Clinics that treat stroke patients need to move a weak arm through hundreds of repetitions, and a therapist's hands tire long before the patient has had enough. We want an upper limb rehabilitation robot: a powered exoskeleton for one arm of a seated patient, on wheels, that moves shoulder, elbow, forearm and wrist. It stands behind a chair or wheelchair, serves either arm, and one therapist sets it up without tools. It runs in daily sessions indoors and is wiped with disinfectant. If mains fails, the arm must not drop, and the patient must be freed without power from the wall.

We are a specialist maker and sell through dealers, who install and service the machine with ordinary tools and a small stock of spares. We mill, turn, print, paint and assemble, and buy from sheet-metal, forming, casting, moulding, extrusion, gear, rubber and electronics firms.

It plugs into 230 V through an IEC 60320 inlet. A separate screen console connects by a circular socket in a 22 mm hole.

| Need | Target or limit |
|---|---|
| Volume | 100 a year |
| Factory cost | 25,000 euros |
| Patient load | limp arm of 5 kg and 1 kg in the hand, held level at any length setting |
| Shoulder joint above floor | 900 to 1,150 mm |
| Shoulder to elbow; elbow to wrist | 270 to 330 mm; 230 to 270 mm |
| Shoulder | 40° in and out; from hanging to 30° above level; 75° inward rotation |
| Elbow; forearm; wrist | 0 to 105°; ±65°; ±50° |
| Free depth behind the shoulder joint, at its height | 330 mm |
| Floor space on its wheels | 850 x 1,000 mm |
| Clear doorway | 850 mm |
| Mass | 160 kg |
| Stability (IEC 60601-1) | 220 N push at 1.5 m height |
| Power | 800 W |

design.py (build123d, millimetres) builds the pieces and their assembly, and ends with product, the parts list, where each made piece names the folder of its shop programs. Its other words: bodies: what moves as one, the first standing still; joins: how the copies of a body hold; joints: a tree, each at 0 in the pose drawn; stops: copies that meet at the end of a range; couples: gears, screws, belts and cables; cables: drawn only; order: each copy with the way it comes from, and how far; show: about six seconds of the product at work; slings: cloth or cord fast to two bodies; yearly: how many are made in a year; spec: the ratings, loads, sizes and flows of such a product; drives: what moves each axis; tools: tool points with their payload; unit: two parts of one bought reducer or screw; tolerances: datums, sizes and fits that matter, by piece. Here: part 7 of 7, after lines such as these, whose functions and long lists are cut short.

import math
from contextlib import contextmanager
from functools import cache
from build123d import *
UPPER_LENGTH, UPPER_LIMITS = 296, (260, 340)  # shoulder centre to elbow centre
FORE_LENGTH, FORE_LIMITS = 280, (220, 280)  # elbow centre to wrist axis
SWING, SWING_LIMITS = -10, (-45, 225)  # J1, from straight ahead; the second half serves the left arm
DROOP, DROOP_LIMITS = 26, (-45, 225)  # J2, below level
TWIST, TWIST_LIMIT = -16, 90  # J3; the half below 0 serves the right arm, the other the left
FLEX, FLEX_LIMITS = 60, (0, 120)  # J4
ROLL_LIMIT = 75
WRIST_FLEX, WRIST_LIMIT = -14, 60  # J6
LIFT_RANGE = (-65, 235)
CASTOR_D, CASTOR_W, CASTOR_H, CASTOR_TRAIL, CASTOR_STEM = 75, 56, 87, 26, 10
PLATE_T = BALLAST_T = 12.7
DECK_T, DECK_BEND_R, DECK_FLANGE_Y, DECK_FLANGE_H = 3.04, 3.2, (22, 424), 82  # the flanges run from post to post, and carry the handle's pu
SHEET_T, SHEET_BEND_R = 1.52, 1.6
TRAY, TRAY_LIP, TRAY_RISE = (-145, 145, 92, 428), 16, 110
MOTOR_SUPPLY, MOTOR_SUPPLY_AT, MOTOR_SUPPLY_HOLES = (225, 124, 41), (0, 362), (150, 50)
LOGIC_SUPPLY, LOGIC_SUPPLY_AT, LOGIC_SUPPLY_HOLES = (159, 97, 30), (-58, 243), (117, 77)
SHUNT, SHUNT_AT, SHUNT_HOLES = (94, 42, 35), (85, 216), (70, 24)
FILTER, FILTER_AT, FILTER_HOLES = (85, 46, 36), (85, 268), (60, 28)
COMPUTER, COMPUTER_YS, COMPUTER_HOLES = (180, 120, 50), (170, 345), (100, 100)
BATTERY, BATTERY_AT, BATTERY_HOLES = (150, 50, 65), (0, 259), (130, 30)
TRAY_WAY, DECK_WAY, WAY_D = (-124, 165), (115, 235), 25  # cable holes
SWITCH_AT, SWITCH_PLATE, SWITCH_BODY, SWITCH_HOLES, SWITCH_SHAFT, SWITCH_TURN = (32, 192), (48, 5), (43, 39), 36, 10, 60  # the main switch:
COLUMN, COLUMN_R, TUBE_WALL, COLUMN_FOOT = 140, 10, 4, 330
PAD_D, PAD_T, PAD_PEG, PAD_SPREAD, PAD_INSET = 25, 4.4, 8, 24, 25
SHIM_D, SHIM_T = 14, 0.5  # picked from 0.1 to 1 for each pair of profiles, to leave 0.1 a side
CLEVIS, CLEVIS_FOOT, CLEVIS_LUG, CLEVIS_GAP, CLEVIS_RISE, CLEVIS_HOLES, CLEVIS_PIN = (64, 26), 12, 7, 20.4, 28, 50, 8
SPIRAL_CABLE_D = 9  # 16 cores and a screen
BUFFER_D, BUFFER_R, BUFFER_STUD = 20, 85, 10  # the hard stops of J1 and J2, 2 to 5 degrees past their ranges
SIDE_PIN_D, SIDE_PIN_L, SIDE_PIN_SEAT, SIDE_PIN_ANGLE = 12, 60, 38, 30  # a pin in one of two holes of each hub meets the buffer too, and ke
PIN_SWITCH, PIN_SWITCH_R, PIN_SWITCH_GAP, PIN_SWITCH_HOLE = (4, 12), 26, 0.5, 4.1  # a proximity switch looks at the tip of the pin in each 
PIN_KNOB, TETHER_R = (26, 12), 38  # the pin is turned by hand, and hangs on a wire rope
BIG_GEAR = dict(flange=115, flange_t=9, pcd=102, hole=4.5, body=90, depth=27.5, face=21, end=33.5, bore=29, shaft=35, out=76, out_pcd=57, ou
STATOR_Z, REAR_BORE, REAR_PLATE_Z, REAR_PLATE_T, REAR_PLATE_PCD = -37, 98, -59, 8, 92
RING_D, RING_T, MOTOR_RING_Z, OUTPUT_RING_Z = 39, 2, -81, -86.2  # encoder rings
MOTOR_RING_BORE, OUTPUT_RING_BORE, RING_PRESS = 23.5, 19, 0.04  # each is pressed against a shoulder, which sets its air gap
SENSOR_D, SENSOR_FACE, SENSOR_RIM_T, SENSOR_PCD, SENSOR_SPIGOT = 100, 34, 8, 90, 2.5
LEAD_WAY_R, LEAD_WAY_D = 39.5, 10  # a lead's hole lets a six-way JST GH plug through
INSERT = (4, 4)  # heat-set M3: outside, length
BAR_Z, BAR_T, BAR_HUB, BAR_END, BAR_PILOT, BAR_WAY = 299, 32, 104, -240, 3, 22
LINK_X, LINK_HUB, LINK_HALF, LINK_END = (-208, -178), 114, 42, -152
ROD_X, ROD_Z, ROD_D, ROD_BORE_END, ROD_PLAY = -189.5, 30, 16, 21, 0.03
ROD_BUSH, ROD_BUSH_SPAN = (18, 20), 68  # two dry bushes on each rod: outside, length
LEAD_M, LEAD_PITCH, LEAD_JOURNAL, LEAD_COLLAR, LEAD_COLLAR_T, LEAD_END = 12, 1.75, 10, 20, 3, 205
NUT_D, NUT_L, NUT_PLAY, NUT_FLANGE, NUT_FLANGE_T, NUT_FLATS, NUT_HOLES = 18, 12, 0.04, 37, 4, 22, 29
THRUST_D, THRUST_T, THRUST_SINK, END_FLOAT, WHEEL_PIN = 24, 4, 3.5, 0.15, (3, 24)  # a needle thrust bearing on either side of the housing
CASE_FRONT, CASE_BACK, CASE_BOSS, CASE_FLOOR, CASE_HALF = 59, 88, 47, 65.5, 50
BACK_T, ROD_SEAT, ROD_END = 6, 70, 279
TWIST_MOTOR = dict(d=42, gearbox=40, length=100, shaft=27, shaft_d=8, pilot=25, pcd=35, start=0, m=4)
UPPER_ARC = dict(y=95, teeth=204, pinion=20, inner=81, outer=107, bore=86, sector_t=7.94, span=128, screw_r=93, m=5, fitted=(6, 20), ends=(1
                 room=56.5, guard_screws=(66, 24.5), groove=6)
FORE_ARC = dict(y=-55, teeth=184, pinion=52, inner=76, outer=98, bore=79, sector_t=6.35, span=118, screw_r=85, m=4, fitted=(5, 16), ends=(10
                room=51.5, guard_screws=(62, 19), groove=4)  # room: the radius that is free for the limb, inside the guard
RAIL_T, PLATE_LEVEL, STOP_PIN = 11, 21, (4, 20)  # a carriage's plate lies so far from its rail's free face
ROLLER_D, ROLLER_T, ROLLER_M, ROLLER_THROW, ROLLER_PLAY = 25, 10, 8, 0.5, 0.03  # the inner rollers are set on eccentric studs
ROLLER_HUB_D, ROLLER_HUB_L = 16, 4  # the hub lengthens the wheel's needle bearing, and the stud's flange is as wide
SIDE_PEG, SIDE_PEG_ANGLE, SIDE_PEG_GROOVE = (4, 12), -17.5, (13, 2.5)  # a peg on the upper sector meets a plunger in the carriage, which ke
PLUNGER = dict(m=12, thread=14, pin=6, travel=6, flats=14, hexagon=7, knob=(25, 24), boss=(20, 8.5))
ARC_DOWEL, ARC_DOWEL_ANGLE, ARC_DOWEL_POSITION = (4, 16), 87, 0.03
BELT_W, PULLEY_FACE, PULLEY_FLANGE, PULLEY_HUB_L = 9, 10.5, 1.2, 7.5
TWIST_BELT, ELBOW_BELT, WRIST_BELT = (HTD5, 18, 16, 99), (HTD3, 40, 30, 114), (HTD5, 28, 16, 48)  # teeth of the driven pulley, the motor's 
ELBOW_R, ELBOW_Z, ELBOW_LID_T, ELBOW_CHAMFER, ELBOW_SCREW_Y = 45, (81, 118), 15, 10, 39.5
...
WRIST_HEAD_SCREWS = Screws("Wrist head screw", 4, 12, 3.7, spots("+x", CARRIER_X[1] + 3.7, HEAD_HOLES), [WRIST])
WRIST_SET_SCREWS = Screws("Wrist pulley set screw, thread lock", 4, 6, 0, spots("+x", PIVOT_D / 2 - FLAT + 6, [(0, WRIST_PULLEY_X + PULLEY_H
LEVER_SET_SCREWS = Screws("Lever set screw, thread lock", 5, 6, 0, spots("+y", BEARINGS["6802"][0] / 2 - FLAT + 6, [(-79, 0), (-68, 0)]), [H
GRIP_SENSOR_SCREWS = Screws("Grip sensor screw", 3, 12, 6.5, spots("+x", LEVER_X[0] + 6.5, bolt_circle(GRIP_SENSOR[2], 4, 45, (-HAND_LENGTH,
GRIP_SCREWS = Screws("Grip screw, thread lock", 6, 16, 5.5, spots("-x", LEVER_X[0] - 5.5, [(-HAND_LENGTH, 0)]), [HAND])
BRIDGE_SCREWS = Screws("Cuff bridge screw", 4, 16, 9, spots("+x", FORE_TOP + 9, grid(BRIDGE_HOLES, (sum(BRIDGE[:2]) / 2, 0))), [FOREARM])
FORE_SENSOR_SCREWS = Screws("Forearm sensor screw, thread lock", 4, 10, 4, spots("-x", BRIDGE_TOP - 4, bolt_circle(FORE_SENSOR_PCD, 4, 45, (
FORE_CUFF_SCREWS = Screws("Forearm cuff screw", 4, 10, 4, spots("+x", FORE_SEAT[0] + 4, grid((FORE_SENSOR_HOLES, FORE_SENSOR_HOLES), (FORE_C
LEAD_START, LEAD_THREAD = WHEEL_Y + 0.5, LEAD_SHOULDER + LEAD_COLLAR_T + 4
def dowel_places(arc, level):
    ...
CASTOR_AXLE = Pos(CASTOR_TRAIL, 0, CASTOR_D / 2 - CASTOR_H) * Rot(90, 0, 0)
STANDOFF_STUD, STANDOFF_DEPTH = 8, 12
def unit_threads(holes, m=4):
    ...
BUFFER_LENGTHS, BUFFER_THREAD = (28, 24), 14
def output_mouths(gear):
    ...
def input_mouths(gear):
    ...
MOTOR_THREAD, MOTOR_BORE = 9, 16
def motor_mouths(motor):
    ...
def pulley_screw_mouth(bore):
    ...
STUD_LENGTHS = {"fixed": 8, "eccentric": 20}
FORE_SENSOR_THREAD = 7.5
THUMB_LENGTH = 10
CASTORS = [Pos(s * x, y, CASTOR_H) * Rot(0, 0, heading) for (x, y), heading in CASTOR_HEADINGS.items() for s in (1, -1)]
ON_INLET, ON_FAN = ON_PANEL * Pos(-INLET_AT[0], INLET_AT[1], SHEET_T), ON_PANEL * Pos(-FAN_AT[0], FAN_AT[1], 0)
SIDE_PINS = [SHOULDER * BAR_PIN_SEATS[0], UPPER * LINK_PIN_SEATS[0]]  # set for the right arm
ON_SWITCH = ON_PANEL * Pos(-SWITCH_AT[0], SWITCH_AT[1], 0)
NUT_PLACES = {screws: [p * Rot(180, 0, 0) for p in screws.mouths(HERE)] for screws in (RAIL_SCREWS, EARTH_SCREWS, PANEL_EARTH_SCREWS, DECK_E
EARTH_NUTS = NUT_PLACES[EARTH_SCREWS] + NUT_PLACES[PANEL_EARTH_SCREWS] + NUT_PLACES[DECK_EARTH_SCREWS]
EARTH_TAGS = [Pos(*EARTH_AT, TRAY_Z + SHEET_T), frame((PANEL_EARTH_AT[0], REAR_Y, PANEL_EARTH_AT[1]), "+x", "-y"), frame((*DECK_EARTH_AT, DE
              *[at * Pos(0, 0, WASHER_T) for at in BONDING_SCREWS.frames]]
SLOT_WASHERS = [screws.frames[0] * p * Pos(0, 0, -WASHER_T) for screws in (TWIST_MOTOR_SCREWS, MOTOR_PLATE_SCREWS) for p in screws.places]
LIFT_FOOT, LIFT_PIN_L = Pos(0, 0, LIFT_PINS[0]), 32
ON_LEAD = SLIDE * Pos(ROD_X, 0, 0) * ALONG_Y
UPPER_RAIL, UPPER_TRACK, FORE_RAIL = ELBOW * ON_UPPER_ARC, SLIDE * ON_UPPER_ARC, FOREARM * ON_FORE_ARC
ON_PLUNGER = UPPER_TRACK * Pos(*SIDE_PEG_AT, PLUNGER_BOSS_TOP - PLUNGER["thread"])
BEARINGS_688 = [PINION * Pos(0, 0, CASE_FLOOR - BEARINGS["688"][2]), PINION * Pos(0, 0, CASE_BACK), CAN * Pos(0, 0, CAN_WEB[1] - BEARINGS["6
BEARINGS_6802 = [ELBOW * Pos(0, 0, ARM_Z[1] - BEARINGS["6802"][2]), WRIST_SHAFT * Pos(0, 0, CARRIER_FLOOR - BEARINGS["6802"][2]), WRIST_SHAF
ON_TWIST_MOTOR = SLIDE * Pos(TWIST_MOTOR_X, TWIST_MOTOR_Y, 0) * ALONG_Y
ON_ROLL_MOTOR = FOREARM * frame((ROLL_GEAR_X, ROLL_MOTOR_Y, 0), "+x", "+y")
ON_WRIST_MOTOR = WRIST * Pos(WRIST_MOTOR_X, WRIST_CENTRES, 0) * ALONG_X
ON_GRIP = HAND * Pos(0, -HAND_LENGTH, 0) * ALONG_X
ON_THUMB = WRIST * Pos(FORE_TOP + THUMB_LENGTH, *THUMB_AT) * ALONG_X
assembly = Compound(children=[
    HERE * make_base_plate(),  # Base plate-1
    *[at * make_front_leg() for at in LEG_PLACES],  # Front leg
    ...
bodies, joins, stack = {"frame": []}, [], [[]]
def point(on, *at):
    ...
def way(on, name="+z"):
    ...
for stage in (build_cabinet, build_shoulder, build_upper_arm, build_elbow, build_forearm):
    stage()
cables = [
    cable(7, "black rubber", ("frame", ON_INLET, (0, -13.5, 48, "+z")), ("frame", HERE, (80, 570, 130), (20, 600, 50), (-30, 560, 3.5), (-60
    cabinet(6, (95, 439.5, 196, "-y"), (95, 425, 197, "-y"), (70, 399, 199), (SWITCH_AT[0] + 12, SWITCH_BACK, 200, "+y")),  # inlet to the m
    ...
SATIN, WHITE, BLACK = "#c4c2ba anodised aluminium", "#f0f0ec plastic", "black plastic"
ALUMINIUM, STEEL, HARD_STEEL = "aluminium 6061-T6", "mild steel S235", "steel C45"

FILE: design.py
MADE = {
    (STEEL, "#f0f0ec paint"): ["Front leg", "Rear leg"],
    (STEEL, "#b4b6b4 paint"): ["Base plate", "Ballast", "Rear ballast"],
    (STEEL, "zinc steel"): ["Deck", "Tray", "Rear panel"],
    ("ABS V0", WHITE): ["Skirt", "Cabinet shell", "Top cover"],  # they enclose the mains parts
    ("ABS", WHITE): ["Long boss", "Short boss", "Cover post"],
    ("acetal (POM)", WHITE): ["Slide pad"],
    ("PA12", "#c4c2ba paint"): ["Motor cover", "Forearm shell"],
    ("PA12", BLACK): ["Board holder", "Twist guard", "Roll guard", "Drip hood"],
    ("rubber", "#d8d8d4 rubber"): ["Column seal"],
    (ALUMINIUM, "#1c1c1c anodised aluminium"): ["Upper cuff", "Forearm cuff", "Cuff bridge"],
    (ALUMINIUM, "aluminium"): ["Frame post", "Clevis", "Bearing plate", "Centre tube", "Idler arm", "Wrist carrier", "Wrist motor plate"],
    (ALUMINIUM, SATIN): ["Push handle", "Mast", "Column", "Collar", "Boom", "Boom lid", "Drive barrel", "Barrel cap", "Box lid", "Shoulder bar", "Hanger", "Cable post", "Upper link", "Hand wheel", "Twist housing",
                         "Back plate", "Belt lid", "Twist carriage", "Elbow housing", "Elbow lid", "Motor can", "Can cap", "Lower elbow arm", "Upper fork", "Lower fork", "Roll carriage", "Forearm chassis",
                         "Forearm lid", "Wrist head", "Hand lever", "Grip core"],
    (HARD_STEEL, "steel"): ["Rotor shaft", "Lead screw", "Twist pinion", "Elbow motor shaft", "Elbow pivot", "Wrist shaft", "Roll gear"],
    (HARD_STEEL, "chrome"): ["Guide rod"],
    (HARD_STEEL, "blackened steel"): ["Upper arc rail", "Upper gear sector", "Forearm arc rail", "Forearm gear sector"],
    ("brass C360", "brass"): ["Lead nut"],
    ("foam", "black foam"): ["Upper cuff pad", "Forearm cuff pad"],
    ("FR4", "green"): ["Node board"],
}
pieces = {name: {"folder": name.lower().replace(" ", "_"), "material": material, "finish": finish} for (material, finish), names in MADE.items() for name in names}
pieces["Lead screw"]["threads"] = [thread(LEAD_M, Pos(0, 0, LEAD_END), LEAD_END - LEAD_THREAD, True, LEAD_PITCH)]
pieces["Lead nut"]["threads"] = [thread(LEAD_M, Pos(0, 0, NUT_L), NUT_L + NUT_FLANGE_T, False, LEAD_PITCH)]


def buy(what, *parts):
    """A bought item and its parts: (name, material, finish, grams, threads)."""
    for name, material, finish, grams, *threads in parts:
        pieces[name] = {"bought": what, "material": material, "finish": finish, "grams": grams, **({"threads": threads[0]} if threads else {})}


def stud(m, length, on=HERE, pitch=None):
    return [thread(m, on, length, True, pitch)]


def buy_reducer(name, gear, what, grams):
    buy(what, (f"{name} reducer housing", "alloy steel", "grey steel", grams[0]),
        (f"{name} reducer output", "bearing steel", "bright steel", grams[1], [thread(gear["out_m"], p, 2 * gear["out_m"]) for p in output_mouths(gear)]),
        (f"{name} reducer input", "alloy steel", "bright steel", grams[2], [thread(3, p, 5) for p in input_mouths(gear)]))


def buy_motor(name, what, grams):
    buy(what, (f"{name} stator", "laminated silicon steel", "steel", grams[0]), (f"{name} winding", "copper, potted", "copper", grams[1]), (f"{name} rotor", "steel ring with neodymium magnets", "nickel", grams[2]))


def buy_gearmotor(name, motor, what, grams):
    buy(what, (f"{name} gearmotor", "steel", "black paint", grams, [thread(motor["m"], p, MOTOR_THREAD) for p in motor_mouths(motor)]), (f"{name} gearmotor shaft", "alloy steel", "bright steel", 30))


def buy_arc_encoder(joint, arc, screws):
    buy(f"absolute magnetic encoder for a {2 * arc['bore']} mm arc, BiSS, 5 V", (f"{joint} encoder head", "zinc", BLACK, 8, screws.unit_threads(7)))
    buy(f"self-adhesive magnetic encoder scale, cut for a {2 * arc['bore']} mm arc", (f"{joint} encoder scale", "ferrite rubber on steel strip", "black rubber", 8))


buy("twin-wheel medical castor 75, stem M10 x 12, total brake, 75 kg", ("Castor stem", "zinc steel", "zinc steel", 35, stud(CASTOR_STEM, PLATE_T - 0.7, Pos(0, 0, PLATE_T - 0.7))),
    ("Castor body", "pa6", "#8c9092 plastic", 70), ("Castor wheels", "pa6", WHITE, 70), ("Castor tyre", "polyurethane", "#55585a plastic", 30))
buy("toroidal medical isolating transformer 230 V to 230 V, 800 VA, potted, with thermal fuse", ("Transformer", "steel and copper", BLACK, 7000))
buy("hexagon standoff M5 x 110, male-female, 10 across flats, steel", ("Tray standoff", "zinc steel", "zinc steel", 72, stud(5, STANDOFF_STUD) + [thread(5, Pos(0, 0, TRAY_RISE), STANDOFF_DEPTH)]))
buy("enclosed medical power supply 230 V to 48 V, 12.5 A, 600 W", ("Motor supply", "aluminium", "aluminium", 1300, unit_threads(MOTOR_SUPPLY_HOLES)))
buy("enclosed medical power supply 230 V to 24 V, 6.5 A, 150 W", ("Logic supply", "aluminium", "aluminium", 480, unit_threads(LOGIC_SUPPLY_HOLES, 3)))
buy("shunt regulator 56 V with braking resistor 50 W", ("Shunt regulator", "aluminium", "aluminium", 170, unit_threads(SHUNT_HOLES)))
buy("medical mains filter 250 V 6 A", ("Mains filter", "steel", "zinc steel", 200, unit_threads(FILTER_HOLES)))
buy("fanless real-time control computer 24 V 25 W with RS-485 ports", ("Control computer", "aluminium", "dark grey paint", 1300, unit_threads(COMPUTER_HOLES)))
buy("fanless scene computer 24 V 45 W", ("Scene computer", "aluminium", "dark grey paint", 1400, unit_threads(COMPUTER_HOLES)))
buy("top-hat rail 35 x 7.5, IEC 60715, 210 long", ("Top-hat rail", "zinc steel", "zinc steel", 75))
buy("two-channel safety relay 24 V, for top-hat rail", ("Safety relay", "pa6", "yellow plastic", 190))
buy("inrush current limiter 230 V 16 A, 30 ohm with a bypass relay, for top-hat rail", ("Inrush limiter", "pa6", "grey plastic", 75))
buy("contactor, 24 V coil, 20 A at 60 V DC, for top-hat rail", ("Contactor", "pa6", "grey plastic", 330))
buy("DC motor driver 12 to 60 V, 5 A, with voltage limit, Hall input and RS-485, for top-hat rail", ("Lift driver", "pa6", "grey plastic", 110))
buy("electronic circuit protector 48 V DC, trips at 8 A, for top-hat rail", ("Bus fuse", "pa6", "grey plastic", 40))
for name, amps in (("Lift", 5), ("Logic", 1)):
    buy(f"fuse terminal for top-hat rail, with a fuse 5 x 20, T {amps} A, 60 V DC", (f"{name} fuse", "pa6", "grey plastic", 18))
buy("circular panel socket for a 22 mm hole, 19 poles, 24 V 3 A", ("Console socket", "brass", "nickel", 35, stud(22, 16, pitch=1)), ("Console socket nut", "brass", "nickel", 4, [thread(22, HERE, 3, pitch=1)]))
buy("circular panel socket for a 22 mm hole, 10 poles, 24 V 3 A", ("Pendant socket", "brass", "nickel", 35, stud(22, 16, pitch=1)), ("Pendant socket nut", "brass", "nickel", 4, [thread(22, HERE, 3, pitch=1)]))
buy("circular push-pull plug, 10 poles, 24 V 3 A", ("Pendant plug", "brass", "nickel", 40))
buy("hand-held pendant 24 V with emergency stop (2 NC), key selector and shrouded hold-to-run button, RS-485, holding magnet, spiral cord 3 m", ("Pendant", "pa6", "grey plastic", 320))
buy("back-up battery module 24 V 2 Ah, NiMH, with charger, thermistor, fuse and a cut-off at 20 V", ("Battery", "steel case with NiMH cells", "dark grey paint", 900, unit_threads(BATTERY_HOLES)))
buy("crimp ring terminal for M4, 1.5 mm2", ("Earth terminal", "copper", "tin", 1))
buy("cabinet fan 80 x 25, 24 V 2.4 W", ("Fan", "pbt, glass-filled", BLACK, 44), ("Fan rotor", "pbt, glass-filled", BLACK, 30))
buy("mains inlet IEC 60320 C14 with two fuses T 6.3 A, 250 V 10 A", ("Mains inlet", "pa6", BLACK, 22))
buy("rotary cam switch 250 V 16 A, 0-1, two poles and a separated third for 24 V, plate 48 x 48, IP65", ("Main switch", "pa6", BLACK, 72, [thread(SWITCH_SCREWS.m, p, 12) for p in spots("+z", 0, grid((SWITCH_HOLES, SWITCH_HOLES)))]),
    ("Main switch plate", "abs", "grey plastic", 9), ("Main switch knob", "pa6", BLACK, 8))
for side in ("Left", "Right"):
    buy(f"neutral-cure silicone sealant, white, for the {side.lower()} leg of the handle", (f"{side} handle seal", "silicone rubber", "#f0f0ec rubber", 1.4))
buy("mains cord connector IEC 60320 C13, 250 V 10 A", ("Cord connector", "pvc", BLACK, 30))
buy("mains plug CEE 7/7, 250 V 16 A", ("Mains plug", "pvc", BLACK, 45))
buy("lock nut for a cable gland M12 x 1.5", ("Gland nut", "brass", "nickel", 3, [thread(GLAND_M, HERE, 4)]))
buy("self-locking electric lifting actuator 24 V 4 A, 1500 N, 12 mm/s, stroke 300, long tube, with Hall encoder and end switches", ("Lift actuator", "aluminium and zinc", "aluminium", 1900), ("Lift rod", "stainless steel", "chrome", 520))
buy(f"terminal block, 16 ways, 60 V 13 A, with a clamp for a {SPIRAL_CABLE_D} mm spiral cable", ("Cable anchor", "pa6", BLACK, 20, ANCHOR_SCREWS.unit_threads(9)))
buy(f"clamp block for a {SPIRAL_CABLE_D} mm spiral cable, two M4 inserts", ("Spiral clamp", "pa6", BLACK, 18, ANCHOR_SCREWS.unit_threads(9)))
buy("emergency stop button 22 mm, 30 mm head, twist release, 2 NC, 24 V", ("Emergency stop", "pa6", "#b8bab8 plastic", 40, stud(22, 14, pitch=1.5)), ("Emergency stop head", "pa6", "red plastic", 10),
    ("Emergency stop nut", "pa6", "grey plastic", 4, [thread(22, HERE, 6, pitch=1.5)]))
buy("pilot lamp 22 mm, LED 24 V 0.4 W, red", ("Pilot lamp", "pc", "red plastic", 20, stud(22, 28, pitch=1)), ("Pilot lamp nut", "pa6", "grey plastic", 3, [thread(22, HERE, 3, pitch=1)]))
for name, length in zip(("Swing buffer", "Elevation buffer"), BUFFER_LENGTHS):
    buy(f"stop pin {BUFFER_D} x {length}, steel with a polyurethane sleeve, stud M{BUFFER_STUD}", (name, "steel with a polyurethane sleeve", "#c8c8b4 plastic", length + 14, stud(BUFFER_STUD, BUFFER_THREAD)))
buy(f"stop pin {ELBOW_STOP_D} x {ELBOW_BUFFER[0]}, steel with a polyurethane sleeve, stud M{ELBOW_BUFFER[1]}", ("Elbow buffer", "steel with a polyurethane sleeve", "#c8c8b4 plastic", 15, stud(*ELBOW_BUFFER[1:])))
buy(f"knurled press-on knob {PIN_KNOB[0]} x {PIN_KNOB[1]} for an 18 mm socket head, with a swivel for a lanyard", ("Side pin knob", "acetal (POM)", BLACK, 6))
buy("eye M4 of a wire rope lanyard 1.2 x 200, coated", ("Tether eye", "stainless steel", "stainless steel", 2))
buy(f"inductive proximity switch {PIN_SWITCH[0]} x {PIN_SWITCH[1]}, smooth barrel, flush, range 1 mm, 24 V, two-wire, normally open", ("Side pin switch", "stainless steel", "stainless steel", 1))
buy(f"index plunger M{PLUNGER['m']} x 1.5, pin {PLUNGER['pin']}, travel {PLUNGER['travel']}, side load 400 N, with spring, rest position and a position switch 24 V",
    ("Side plunger body", "zinc steel", "zinc steel", 18, stud(PLUNGER["m"], PLUNGER["thread"] - 1, Pos(0, 0, PLUNGER["thread"] - 1))), ("Side plunger", "steel pin with a pa6 knob", BLACK, 16))
buy(f"parallel key DIN6885 A {KEY[0]} x {KEY[0]} x {KEY[1]}, steel C45", ("Roll gear key", HARD_STEEL, "bright steel", 1.08))
buy("toothed lock washer DIN 6798 for M4", ("Toothed washer", "spring steel", "zinc steel", 0.2))
for name, hole, panel in (("Tray", WAY_D, SHEET_T), ("Deck", WAY_D, DECK_T), ("Mast", WAY_D, TUBE_WALL), ("Back plate", LEAD_WAY_D, BACK_T), ("Elbow", ELBOW_LEAD_D, ELBOW_FLOOR - ELBOW_Z[0])):
    buy(f"split rubber grommet for a {hole} mm hole in a {panel:.2g} mm wall", (f"{name} grommet", "rubber", "black rubber", round(hole / 10)))
buy(f"snap-in nylon cord grip for a 7 mm cable, hole {BUSH_HOLE} with flats {BUSH_FLATS}", ("Strain relief bush", "pa6", "grey plastic", 1.6))
buy(f"split rubber cable grip for a {BAR_WAY} mm hole and two 7 mm cables", ("Cable grip", "rubber", "grey rubber", 5))
buy(f"split rubber grommet with one collar, for a {LEAD_WAY_D} mm hole, {REAR_PLATE_T} long", ("Plate grommet", "rubber", "black rubber", 0.6))
buy(f"split silicone cable sleeve {GRIP_LEAD_D} x {HEAD_TOP - CARRIER_X[0]} with a collar, for a 2 mm lead", ("Lead sleeve", "silicone rubber", "grey rubber", 2.5))
buy(f"flat way-cover bellows {2 * COVER_HALF:g} wide, {BELLOWS[1]} high, 19 to 80 long, wipe-clean coated cloth", ("Bellows", "fabric", "grey fabric", 1.5))
buy_reducer("Shoulder", BIG_GEAR, "high-torque strain wave reducer, hollow unit 25, 100 to 1, 87 N m, bore 29", (1428, 420, 200))
buy_reducer("Elbow", SMALL_GEAR, "strain wave reducer, hollow unit 17, 100 to 1, 24 N m, bore 19", (680, 200, 120))
buy_motor("Shoulder", "frameless brushless motor 85 x 13, bore 51, 48 V, 1.4 N m, Hall sensors", (164, 171, 120))
buy_motor("Elbow", "frameless brushless motor 50 x 14, bore 26, 48 V, 0.42 N m, Hall sensors", (69, 45, 49))
buy("hollow spring-applied brake 1.5 N m, 24 V 8 W, bore 25, 66 x 11", ("Shoulder brake", "steel", "zinc steel", 170, READER_SCREWS.unit_threads(6)), ("Shoulder brake disc", "steel with linings", "black linings", 30))
buy("spring-applied brake 0.5 N m, 24 V 7 W, bore 6, with encoder flange", ("Elbow brake", "steel", "zinc steel", 177, PUCK_SCREWS.unit_threads(8, PUCK_IN_CAN)), ("Elbow brake disc", "steel with linings", "black linings", 13))
buy("dual absolute magnetic ring encoder, 19 bit, BiSS, 5 V: reader", ("Shoulder encoder", "glass-epoxy board", "green", 10))
buy(f"magnetic encoder ring on a steel hub, {RING_D} x {MOTOR_RING_BORE} x {RING_T}", ("Motor encoder ring", "ferrite on steel", "dark grey steel", 9))
buy(f"magnetic encoder ring on a steel hub, {RING_D} x {OUTPUT_RING_BORE} x {RING_T}", ("Output encoder ring", "ferrite on steel", "dark grey steel", 11))
buy("hollow joint torque sensor 150 N m, strain gauge bridge, 100 x 13", ("Torque sensor", "aluminium 7075", "aluminium", 170, LINK_SCREWS.unit_threads(SENSOR_RIM_T) + TUBE_SCREWS.unit_threads(7)))
buy("on-axis absolute magnetic encoder, 14 bit, BiSS, 5 V", ("Encoder", "aluminium", SATIN, 10))
buy("encoder magnet in a cup for a 6 mm shaft", ("Encoder magnet", "neodymium in brass", "nickel", 2))
buy_gearmotor("Twist", TWIST_MOTOR, "brushless planetary gear motor 42, 48 V 60 W, 15 to 1, 2.2 N m, with brake 24 V and Hall sensors", 620)
buy_gearmotor("Roll", ROLL_MOTOR, "brushless right-angle planetary gear motor 36, 48 V 40 W, 100 to 1, 4.5 N m, keyed shaft 10, with power-off brake 0.1 N m 24 V and Hall sensors", 530)
buy_gearmotor("Wrist", WRIST_MOTOR, "brushless planetary gear motor 36, 48 V 30 W, 51 to 1, 2.2 N m, with power-off brake 0.1 N m 24 V and Hall sensors", 440)
for teeth, profile, bore, grams in ((16, "5M", 8, 17), (18, "5M", 8, 23), (28, "5M", PIVOT_D, 55), (30, "3M", 8, 24)):
    buy(f"timing pulley HTD {profile}, {teeth} teeth, 9 mm belt, bore {bore}, set screw{', no flanges' * (teeth == TWIST_BELT[2])}", (f"Pulley {teeth}T", ALUMINIUM, "aluminium", grams, [thread(4, p, 6) for p in pulley_screw_mouth(bore)]))
buy("timing pulley HTD 3M, 40 teeth, 9 mm belt, one side open, flange mounted", ("Pulley 40T", ALUMINIUM, "aluminium", 18))
for name, (form, _, _, teeth) in (("Twist belt", TWIST_BELT), ("Elbow belt", ELBOW_BELT), ("Wrist belt", WRIST_BELT)):
    buy(f"timing belt HTD {form['pitch']}M, {teeth * form['pitch']} long, {BELT_W} wide", (name, "rubber", "black rubber", round(teeth * form["pitch"] ** 2 / 150)))
    pieces[name]["flexible"] = True
buy_arc_encoder("Twist", UPPER_ARC, UPPER_HEAD_SCREWS)
buy_arc_encoder("Roll", FORE_ARC, FORE_HEAD_SCREWS)
for kind, throw, thread_length, grams in (("fixed", 0, STUD_LENGTHS["fixed"], 18.5), ("eccentric", ROLLER_THROW, 13, 23.5)):
    buy(f"vee guide roller {ROLLER_D} x {ROLLER_T + ROLLER_HUB_L}, sealed radial and thrust needle bearings, 1400 N axial, 90 degrees, {kind} stud M{ROLLER_M}", (f"{kind.title()} roller", "bearing steel", "bright steel", 30),
        (f"{kind.title()} roller stud", "alloy steel", "bright steel", grams, stud(ROLLER_M, thread_length, Pos(0, throw, PLATE_LEVEL + STUD_LENGTHS[kind]))))
buy(f"smooth belt idler {IDLER_D} x {IDLER_W}, ball bearings, on a stud M{IDLER_M}", ("Idler roller", "bearing steel", "bright steel", 11), ("Idler stud", "alloy steel", "bright steel", 3, stud(IDLER_M, IDLER_ARM[1])))
for name, (d, length) in (("Arc stop pin", STOP_PIN), ("Sector dowel", ARC_DOWEL), ("Side peg", SIDE_PEG)):
    buy(f"hardened dowel pin {d} m6 x {length}, steel, ISO 8734", (name, "hardened steel, 60 HRC", "ground steel", length / 10))
buy(f"wrapped composite bush {ROD_D} x {ROD_BUSH[0]} x {ROD_BUSH[1]}", ("Rod bush", "mild steel strip with sintered bronze and PTFE lining", "tin", 8))
buy(f"needle thrust bearing AXK 1024 with two washers, {LEAD_JOURNAL} x {THRUST_D} x {THRUST_T}, greased", ("Thrust bearing", "bearing steel", "bright steel", 6), ("Thrust bearing race", "bearing steel", "bright steel", 3))
buy(f"slotted spring pin ISO 8752 {WHEEL_PIN[0]} x {WHEEL_PIN[1]}, heavy duty, 6.32 kN", ("Hand wheel pin", "spring steel", "blackened steel", 0.8))
for name, size, grams in (("Elbow", "688", 0.13), ("Rotor", "6805", 0.65)):
    bore, outside, _, free, strip = WAVE_WASHERS[size]
    buy(f"wave washer {bore} x {outside} x {strip}, {free} high, for preloading a {size} bearing", (f"{name} wave washer", "spring steel", "blackened steel", grams))
for name in ("Hand wheel pin", "Elbow wave washer", "Rotor wave washer", "Bellows"):
    pieces[name]["flexible"] = True
for name, d, length, grams in (("Side pin", SIDE_PIN_D, SIDE_PIN_L, 75.7), *((s.name, s.d, s.shoulder, grams) for sets, grams in ((UPPER_END_SCREWS, 8.2), (FORE_END_SCREWS, 4.8)) for s in sets)):
    m, long, (_, neck), *_ = SHOULDER_SCREWS[d].values()
    buy(f"shoulder screw {d} x {length}, M{m}, ISO 7379, 12.9", (name, "alloy steel 12.9", "blackened steel", grams, stud(m, long - neck, Pos(0, 0, -neck))))
buy(f"shim ring {PAD_PEG} x {SHIM_D} x {SHIM_T}, steel, DIN 988", ("Pad shim", "steel", "bright steel", 0.4))
buy("shim ring {} x {} x {}, steel, for the outer ring of a 6802 bearing".format(*WRIST_SHIM), ("Wrist shim", "steel", "bright steel", 1))
buy("two-axis force sensor 200 N, strain gauge bridges, 26 x 6", ("Upper cuff sensor", "stainless steel", "stainless steel", 22, CUFF_SENSOR_SCREWS.unit_threads(CUFF_SENSOR[1])))
buy("two-axis force sensor 200 N, strain gauge bridges, compensated for moments to 20 N m, overload stops to 1000 N, 46 x 16",
    ("Forearm cuff sensor", "aluminium 7075", "#1c1c1c anodised aluminium", 62, FORE_SENSOR_SCREWS.unit_threads(FORE_SENSOR_THREAD) + FORE_CUFF_SCREWS.unit_threads(FORE_SENSOR_THREAD)))
buy("two-axis grip force sensor 200 N, strain gauge bridges, 46 x 12", ("Grip sensor", "aluminium 7075", SATIN, 48, GRIP_SENSOR_SCREWS.unit_threads(8)))
buy("rubber handle grip 32 x 125 for a 24 mm core", ("Grip sleeve", "rubber", "black rubber", 55))
buy("washable hook-and-loop strap 25 x 480", ("Upper strap", "fabric", "black fabric", 14))
buy("washable hook-and-loop strap 25 x 440", ("Forearm strap", "fabric", "black fabric", 13))
buy("knurled thumb screw M5 x 10, with collar, head 20 x 11.5", ("Thumb screw", "stainless steel 303", "stainless steel", 15, stud(5, THUMB_LENGTH)))

STANDARD = {"Rail nut": "ISO4032 M4", "Earth nut": "ISO4032 M4", "Fan nut": "ISO4032 M4", "Inlet nut": "ISO4032 M3", "Cable gland": "GLAND M12", "Clevis pin": f"ISO2338 {CLEVIS_PIN}x{LIFT_PIN_L}", "Hanger dowel": "ISO2338 6x20", "Carriage dowel": "ISO2338 6x30",
            "Roller nut": f"ISO7040 M{ROLLER_M}", "Slot washer": "ISO7089 M4", "Supply washer": "ISO7089 M3", "Holder insert": f"INSERT M{BOARD_SCREWS.m}x{INSERT[1]}",
            **{f"{name} bearing {ring}": f"BEARING {size}" for name, size in (("Rotor", 6805), ("Shaft", 688), ("Pivot", 6802)) for ring in ("inner", "outer")},
            **{s.name: f"{s.standard} {'' if s.standard == 'TAPPING' else 'M'}{s.m}x{s.length}" for s in Screws.every if s.name not in pieces}}
pieces.update({name: {"bought": what} for name, what in STANDARD.items()})
pieces["Cable gland"]["finish"] = "nickel"


def joint(name, kind, on, moves, at, axis, limits=None, drawn=0, **words):
    return {"name": name, "type": kind, "on": on, "moves": moves, "at": point(at), "axis": way(at, axis), **({"range": [v - drawn for v in limits]} if limits else {}), **words}


def wheel_turn(length):
    return round((length - UPPER_LENGTH) * 360 / LEAD_PITCH)


SIDE_PIN_OUT = 360 * 81 / PITCH[10]  # unscrewed and drawn out past its buffer
product = {
    "name": "Upper limb rehabilitation robot",
    "yearly": 100,
    "pieces": pieces,
    "bodies": bodies,
    "joins": joins,
    "joints": [  # the ranges of the driven hinges are set by the controller, which also keeps the arm off column, boom and cabinet; buffers, pins and lugs stop each up to 5 degrees beyond its range
        # J1 and J2 reach the other arm's half only with their side pins out: for the right arm these stop J1 at 49 and J2 at 109 degrees, for the left at 131 and 71
        # J3 does so only with its plunger drawn: it stops the right arm at -3 degrees and the left at 3, which is 87 of inward rotation for a hanging arm; J1 then turns the arm outward by 45
        joint("lift", "slide", "frame", "column", Pos(0, 0, COLUMN_FOOT), "+z", LIFT_RANGE),
        joint("shoulder swing", "hinge", "column", "shoulder", J1, "-z", SWING_LIMITS, SWING, after={"swing side pin": SIDE_PIN_OUT}),
        joint("swing side pin", "screw", "shoulder", "swing side pin", SIDE_PINS[0], "+z", (0, SIDE_PIN_OUT), pitch=PITCH[10], comes_out=True),
        joint("swing rotor", "hinge", "column", "swing rotor", J1, "-z"),
        joint("arm elevation", "hinge", "shoulder", "upper link", DRIVES[1], "+z", DROOP_LIMITS, DROOP, after={"elevation side pin": SIDE_PIN_OUT}),
        joint("elevation side pin", "screw", "upper link", "elevation side pin", SIDE_PINS[1], "+z", (0, SIDE_PIN_OUT), pitch=PITCH[10], comes_out=True),
        joint("elevation rotor", "hinge", "shoulder", "elevation rotor", DRIVES[1], "+z"),
        joint("upper arm length", "slide", "upper link", "upper slide", UPPER * Pos(ROD_X, LINK_END, 0), "-y", UPPER_LIMITS, UPPER_LENGTH),
        joint("hand wheel", "hinge", "upper slide", "hand wheel", ON_LEAD * Pos(0, 0, CASE_BACK), "-z", [wheel_turn(v) for v in UPPER_LIMITS], holds_by=["Lead screw-1", "Lead nut-1"]),
        joint("upper arm rotation", "hinge", "upper slide", "elbow", UPPER_TRACK, "+z", (-TWIST_LIMIT, TWIST_LIMIT), TWIST, after={"twist side plunger": PLUNGER["travel"]}),
        joint("twist side plunger", "slide", "upper slide", "twist side plunger", ON_PLUNGER, "+z", (0, PLUNGER["travel"]), holds_by=["Side plunger-1", "Side plunger body-1"]),
        joint("twist pinion", "hinge", "upper slide", "twist pinion", BEARINGS_688[1], "+z"),
        joint("twist motor", "hinge", "upper slide", "twist motor", ON_TWIST_MOTOR, "+z"),
        joint("elbow", "hinge", "elbow", "fork", ELBOW * Pos(0, 0, ELBOW_Z[0]), "+z", FLEX_LIMITS, FLEX),
        joint("elbow input", "hinge", "elbow", "elbow input", ELBOW * Pos(0, 0, ELBOW_Z[0]), "+z"),
        joint("elbow motor", "hinge", "elbow", "elbow motor", BEARINGS_688[2], "+z"),
        joint("forearm rotation", "hinge", "fork", "forearm", FORE_RAIL, "-z", (-ROLL_LIMIT, ROLL_LIMIT)),
        joint("roll gear", "hinge", "forearm", "roll gear", ON_ROLL_MOTOR, "+z"),
        joint("forearm length", "slide", "forearm", "wrist", WRIST * Pos(FORE_TOP, 0, 0), "-y", FORE_LIMITS, FORE_LENGTH, after={"thumb screw": 360}, holds_by=["Thumb screw-1", "Forearm chassis-1"]),
        joint("thumb screw", "screw", "wrist", "thumb screw", ON_THUMB, "+z", (0, 360 * THUMB_LENGTH / PITCH[5]), pitch=PITCH[5], comes_out=True),
        joint("wrist", "hinge", "wrist", "hand", BEARINGS_6802[2], "+z", (-WRIST_LIMIT, WRIST_LIMIT), WRIST_FLEX),
        joint("wrist motor", "hinge", "wrist", "wrist motor", ON_WRIST_MOTOR, "+z"),
        joint("fan", "hinge", "frame", "fan", ON_FAN, "+z"),
        joint("main switch", "hinge", "frame", "main switch", ON_SWITCH, "-z", (0, SWITCH_TURN), holds_by=["Main switch knob-1", "Main switch plate-1"]),
        *[joint(f"castor {k}", "hinge", "frame", f"castor {k}", at, "+z") for k, at in enumerate(CASTORS, 1)],
        *[joint(f"wheel {k}", "hinge", f"castor {k}", f"wheel {k}", at * CASTOR_AXLE, "+z") for k, at in enumerate(CASTORS, 1)],
    ],
    "stops": [
        *[{"joint": "upper arm length", "at": v - UPPER_LENGTH, "between": ["Guide rod-1", f"{STOP_SCREWS.name}-1"]} for v in UPPER_LIMITS],
        *[{"joint": "forearm length", "at": v - FORE_LENGTH, "between": ["Wrist head-1", "Forearm chassis-1"]} for v in FORE_LIMITS],
        *[{"joint": "lift", "at": v, "between": ["Lift rod-1", "Lift actuator-1"]} for v in LIFT_RANGE],
    ],
    "couples": [
        {"follows": "swing rotor", "drive": "shoulder swing", "ratio": -100, "between": ["Shoulder reducer input-1", "Shoulder reducer output-1"], "unit": True},
        {"follows": "elevation rotor", "drive": "arm elevation", "ratio": -100, "between": ["Shoulder reducer input-2", "Shoulder reducer output-2"], "unit": True},
        {"follows": "upper arm length", "drive": "hand wheel", "ratio": LEAD_PITCH / 360, "between": ["Lead nut-1", "Lead screw-1"]},
        {"follows": "twist pinion", "drive": "upper arm rotation", "ratio": -UPPER_ARC["teeth"] / UPPER_ARC["pinion"], "between": ["Twist pinion-1", "Upper gear sector-1"]},
        {"follows": "twist motor", "drive": "twist pinion", "between": ["Pulley 16T-1", "Pulley 18T-1"], "belt": "Twist belt-1"},
        {"follows": "elbow input", "drive": "elbow", "ratio": -100, "between": ["Elbow reducer input-1", "Elbow reducer output-1"], "unit": True},
        {"follows": "elbow motor", "drive": "elbow input", "between": ["Pulley 30T-1", "Pulley 40T-1"], "belt": "Elbow belt-1"},
        {"follows": "roll gear", "drive": "forearm rotation", "ratio": FORE_ARC["teeth"] / FORE_ARC["pinion"], "between": ["Roll gear-1", "Forearm gear sector-1"]},
        {"follows": "wrist motor", "drive": "wrist", "between": ["Pulley 16T-2", "Pulley 28T-1"], "belt": "Wrist belt-1"},
    ],
    "slings": [["Bellows-1", "forearm", "wrist"]],
    "drives": [
        {"joint": "lift", "by": ["Lift actuator-1", "Lift rod-1"], "rated": 1500, "peak": 1500, "speed": 12, "brake": True},
        {"joint": "shoulder swing", "by": ["Shoulder stator-1", "Shoulder rotor-1"], "rated": 87, "peak": 120, "speed": 30, "brake": True},
        {"joint": "arm elevation", "by": ["Shoulder stator-2", "Shoulder rotor-2"], "rated": 87, "peak": 120, "speed": 30, "brake": True},
        {"joint": "upper arm rotation", "by": ["Twist gearmotor-1", "Twist gearmotor shaft-1"], "rated": 17, "peak": 20, "speed": 20, "brake": True},
        {"joint": "elbow", "by": ["Elbow stator-1", "Elbow rotor-1"], "rated": 24, "peak": 54, "speed": 60, "brake": True},
        {"joint": "forearm rotation", "by": ["Roll gearmotor-1", "Roll gearmotor shaft-1"], "rated": 10, "peak": 14, "speed": 60, "brake": True},
        {"joint": "wrist", "by": ["Wrist gearmotor-1", "Wrist gearmotor shaft-1"], "rated": 3, "peak": 3.4, "speed": 60, "brake": True},
    ],
    "tools": [  # a limp arm of 5 kg and 1 kg in the hand, shared among the two cuffs and the grip
        {"on": "Upper cuff-1", "at": point(ELBOW, 0, UPPER_CUFF[2], 0), "payload_kg": 2.8},
        {"on": "Forearm cuff-1", "at": point(FOREARM, 0, FORE_CUFF[2], 0), "payload_kg": 1.7},
        {"on": "Grip core-1", "at": point(ON_GRIP), "payload_kg": 1.5},
    ],
    "tolerances": {  # two dowels set each sector on its rail
        f"{name} {piece}": {"features": [{"at": point(at), "d": ARC_DOWEL[0] + fit, "position": ARC_DOWEL_POSITION} for at in dowel_places(arc, level)]}
        for name, arc in (("Upper", UPPER_ARC), ("Forearm", FORE_ARC)) for piece, level, fit in (("arc rail", RAIL_T - 2, SLIP), ("gear sector", RAIL_T + 2, -PRESS))
    },
    "cables": cables,
    "order": stack[0],
    "show": [
        {"move": {"lift": 60, "arm elevation": 20, "elbow": -35}, "seconds": 1.5},
        {"move": {"shoulder swing": -30, "arm elevation": -26, "elbow": -55, "upper arm rotation": 10, "wrist": 60}, "seconds": 1.5},
        {"move": {"shoulder swing": 25, "elbow": 35, "upper arm rotation": -30, "forearm rotation": 60, "wrist": -30}, "seconds": 2},
        {"move": {"shoulder swing": 0, "arm elevation": 0, "upper arm rotation": 0, "elbow": 0, "forearm rotation": 0, "wrist": 0}, "seconds": 1.5},
        {"move": {"lift": 0}, "seconds": 1.5},  # never together with the swing axis
    ],
    "spec": {"grams": 149000, "volts": 230, "watts": 800},
}
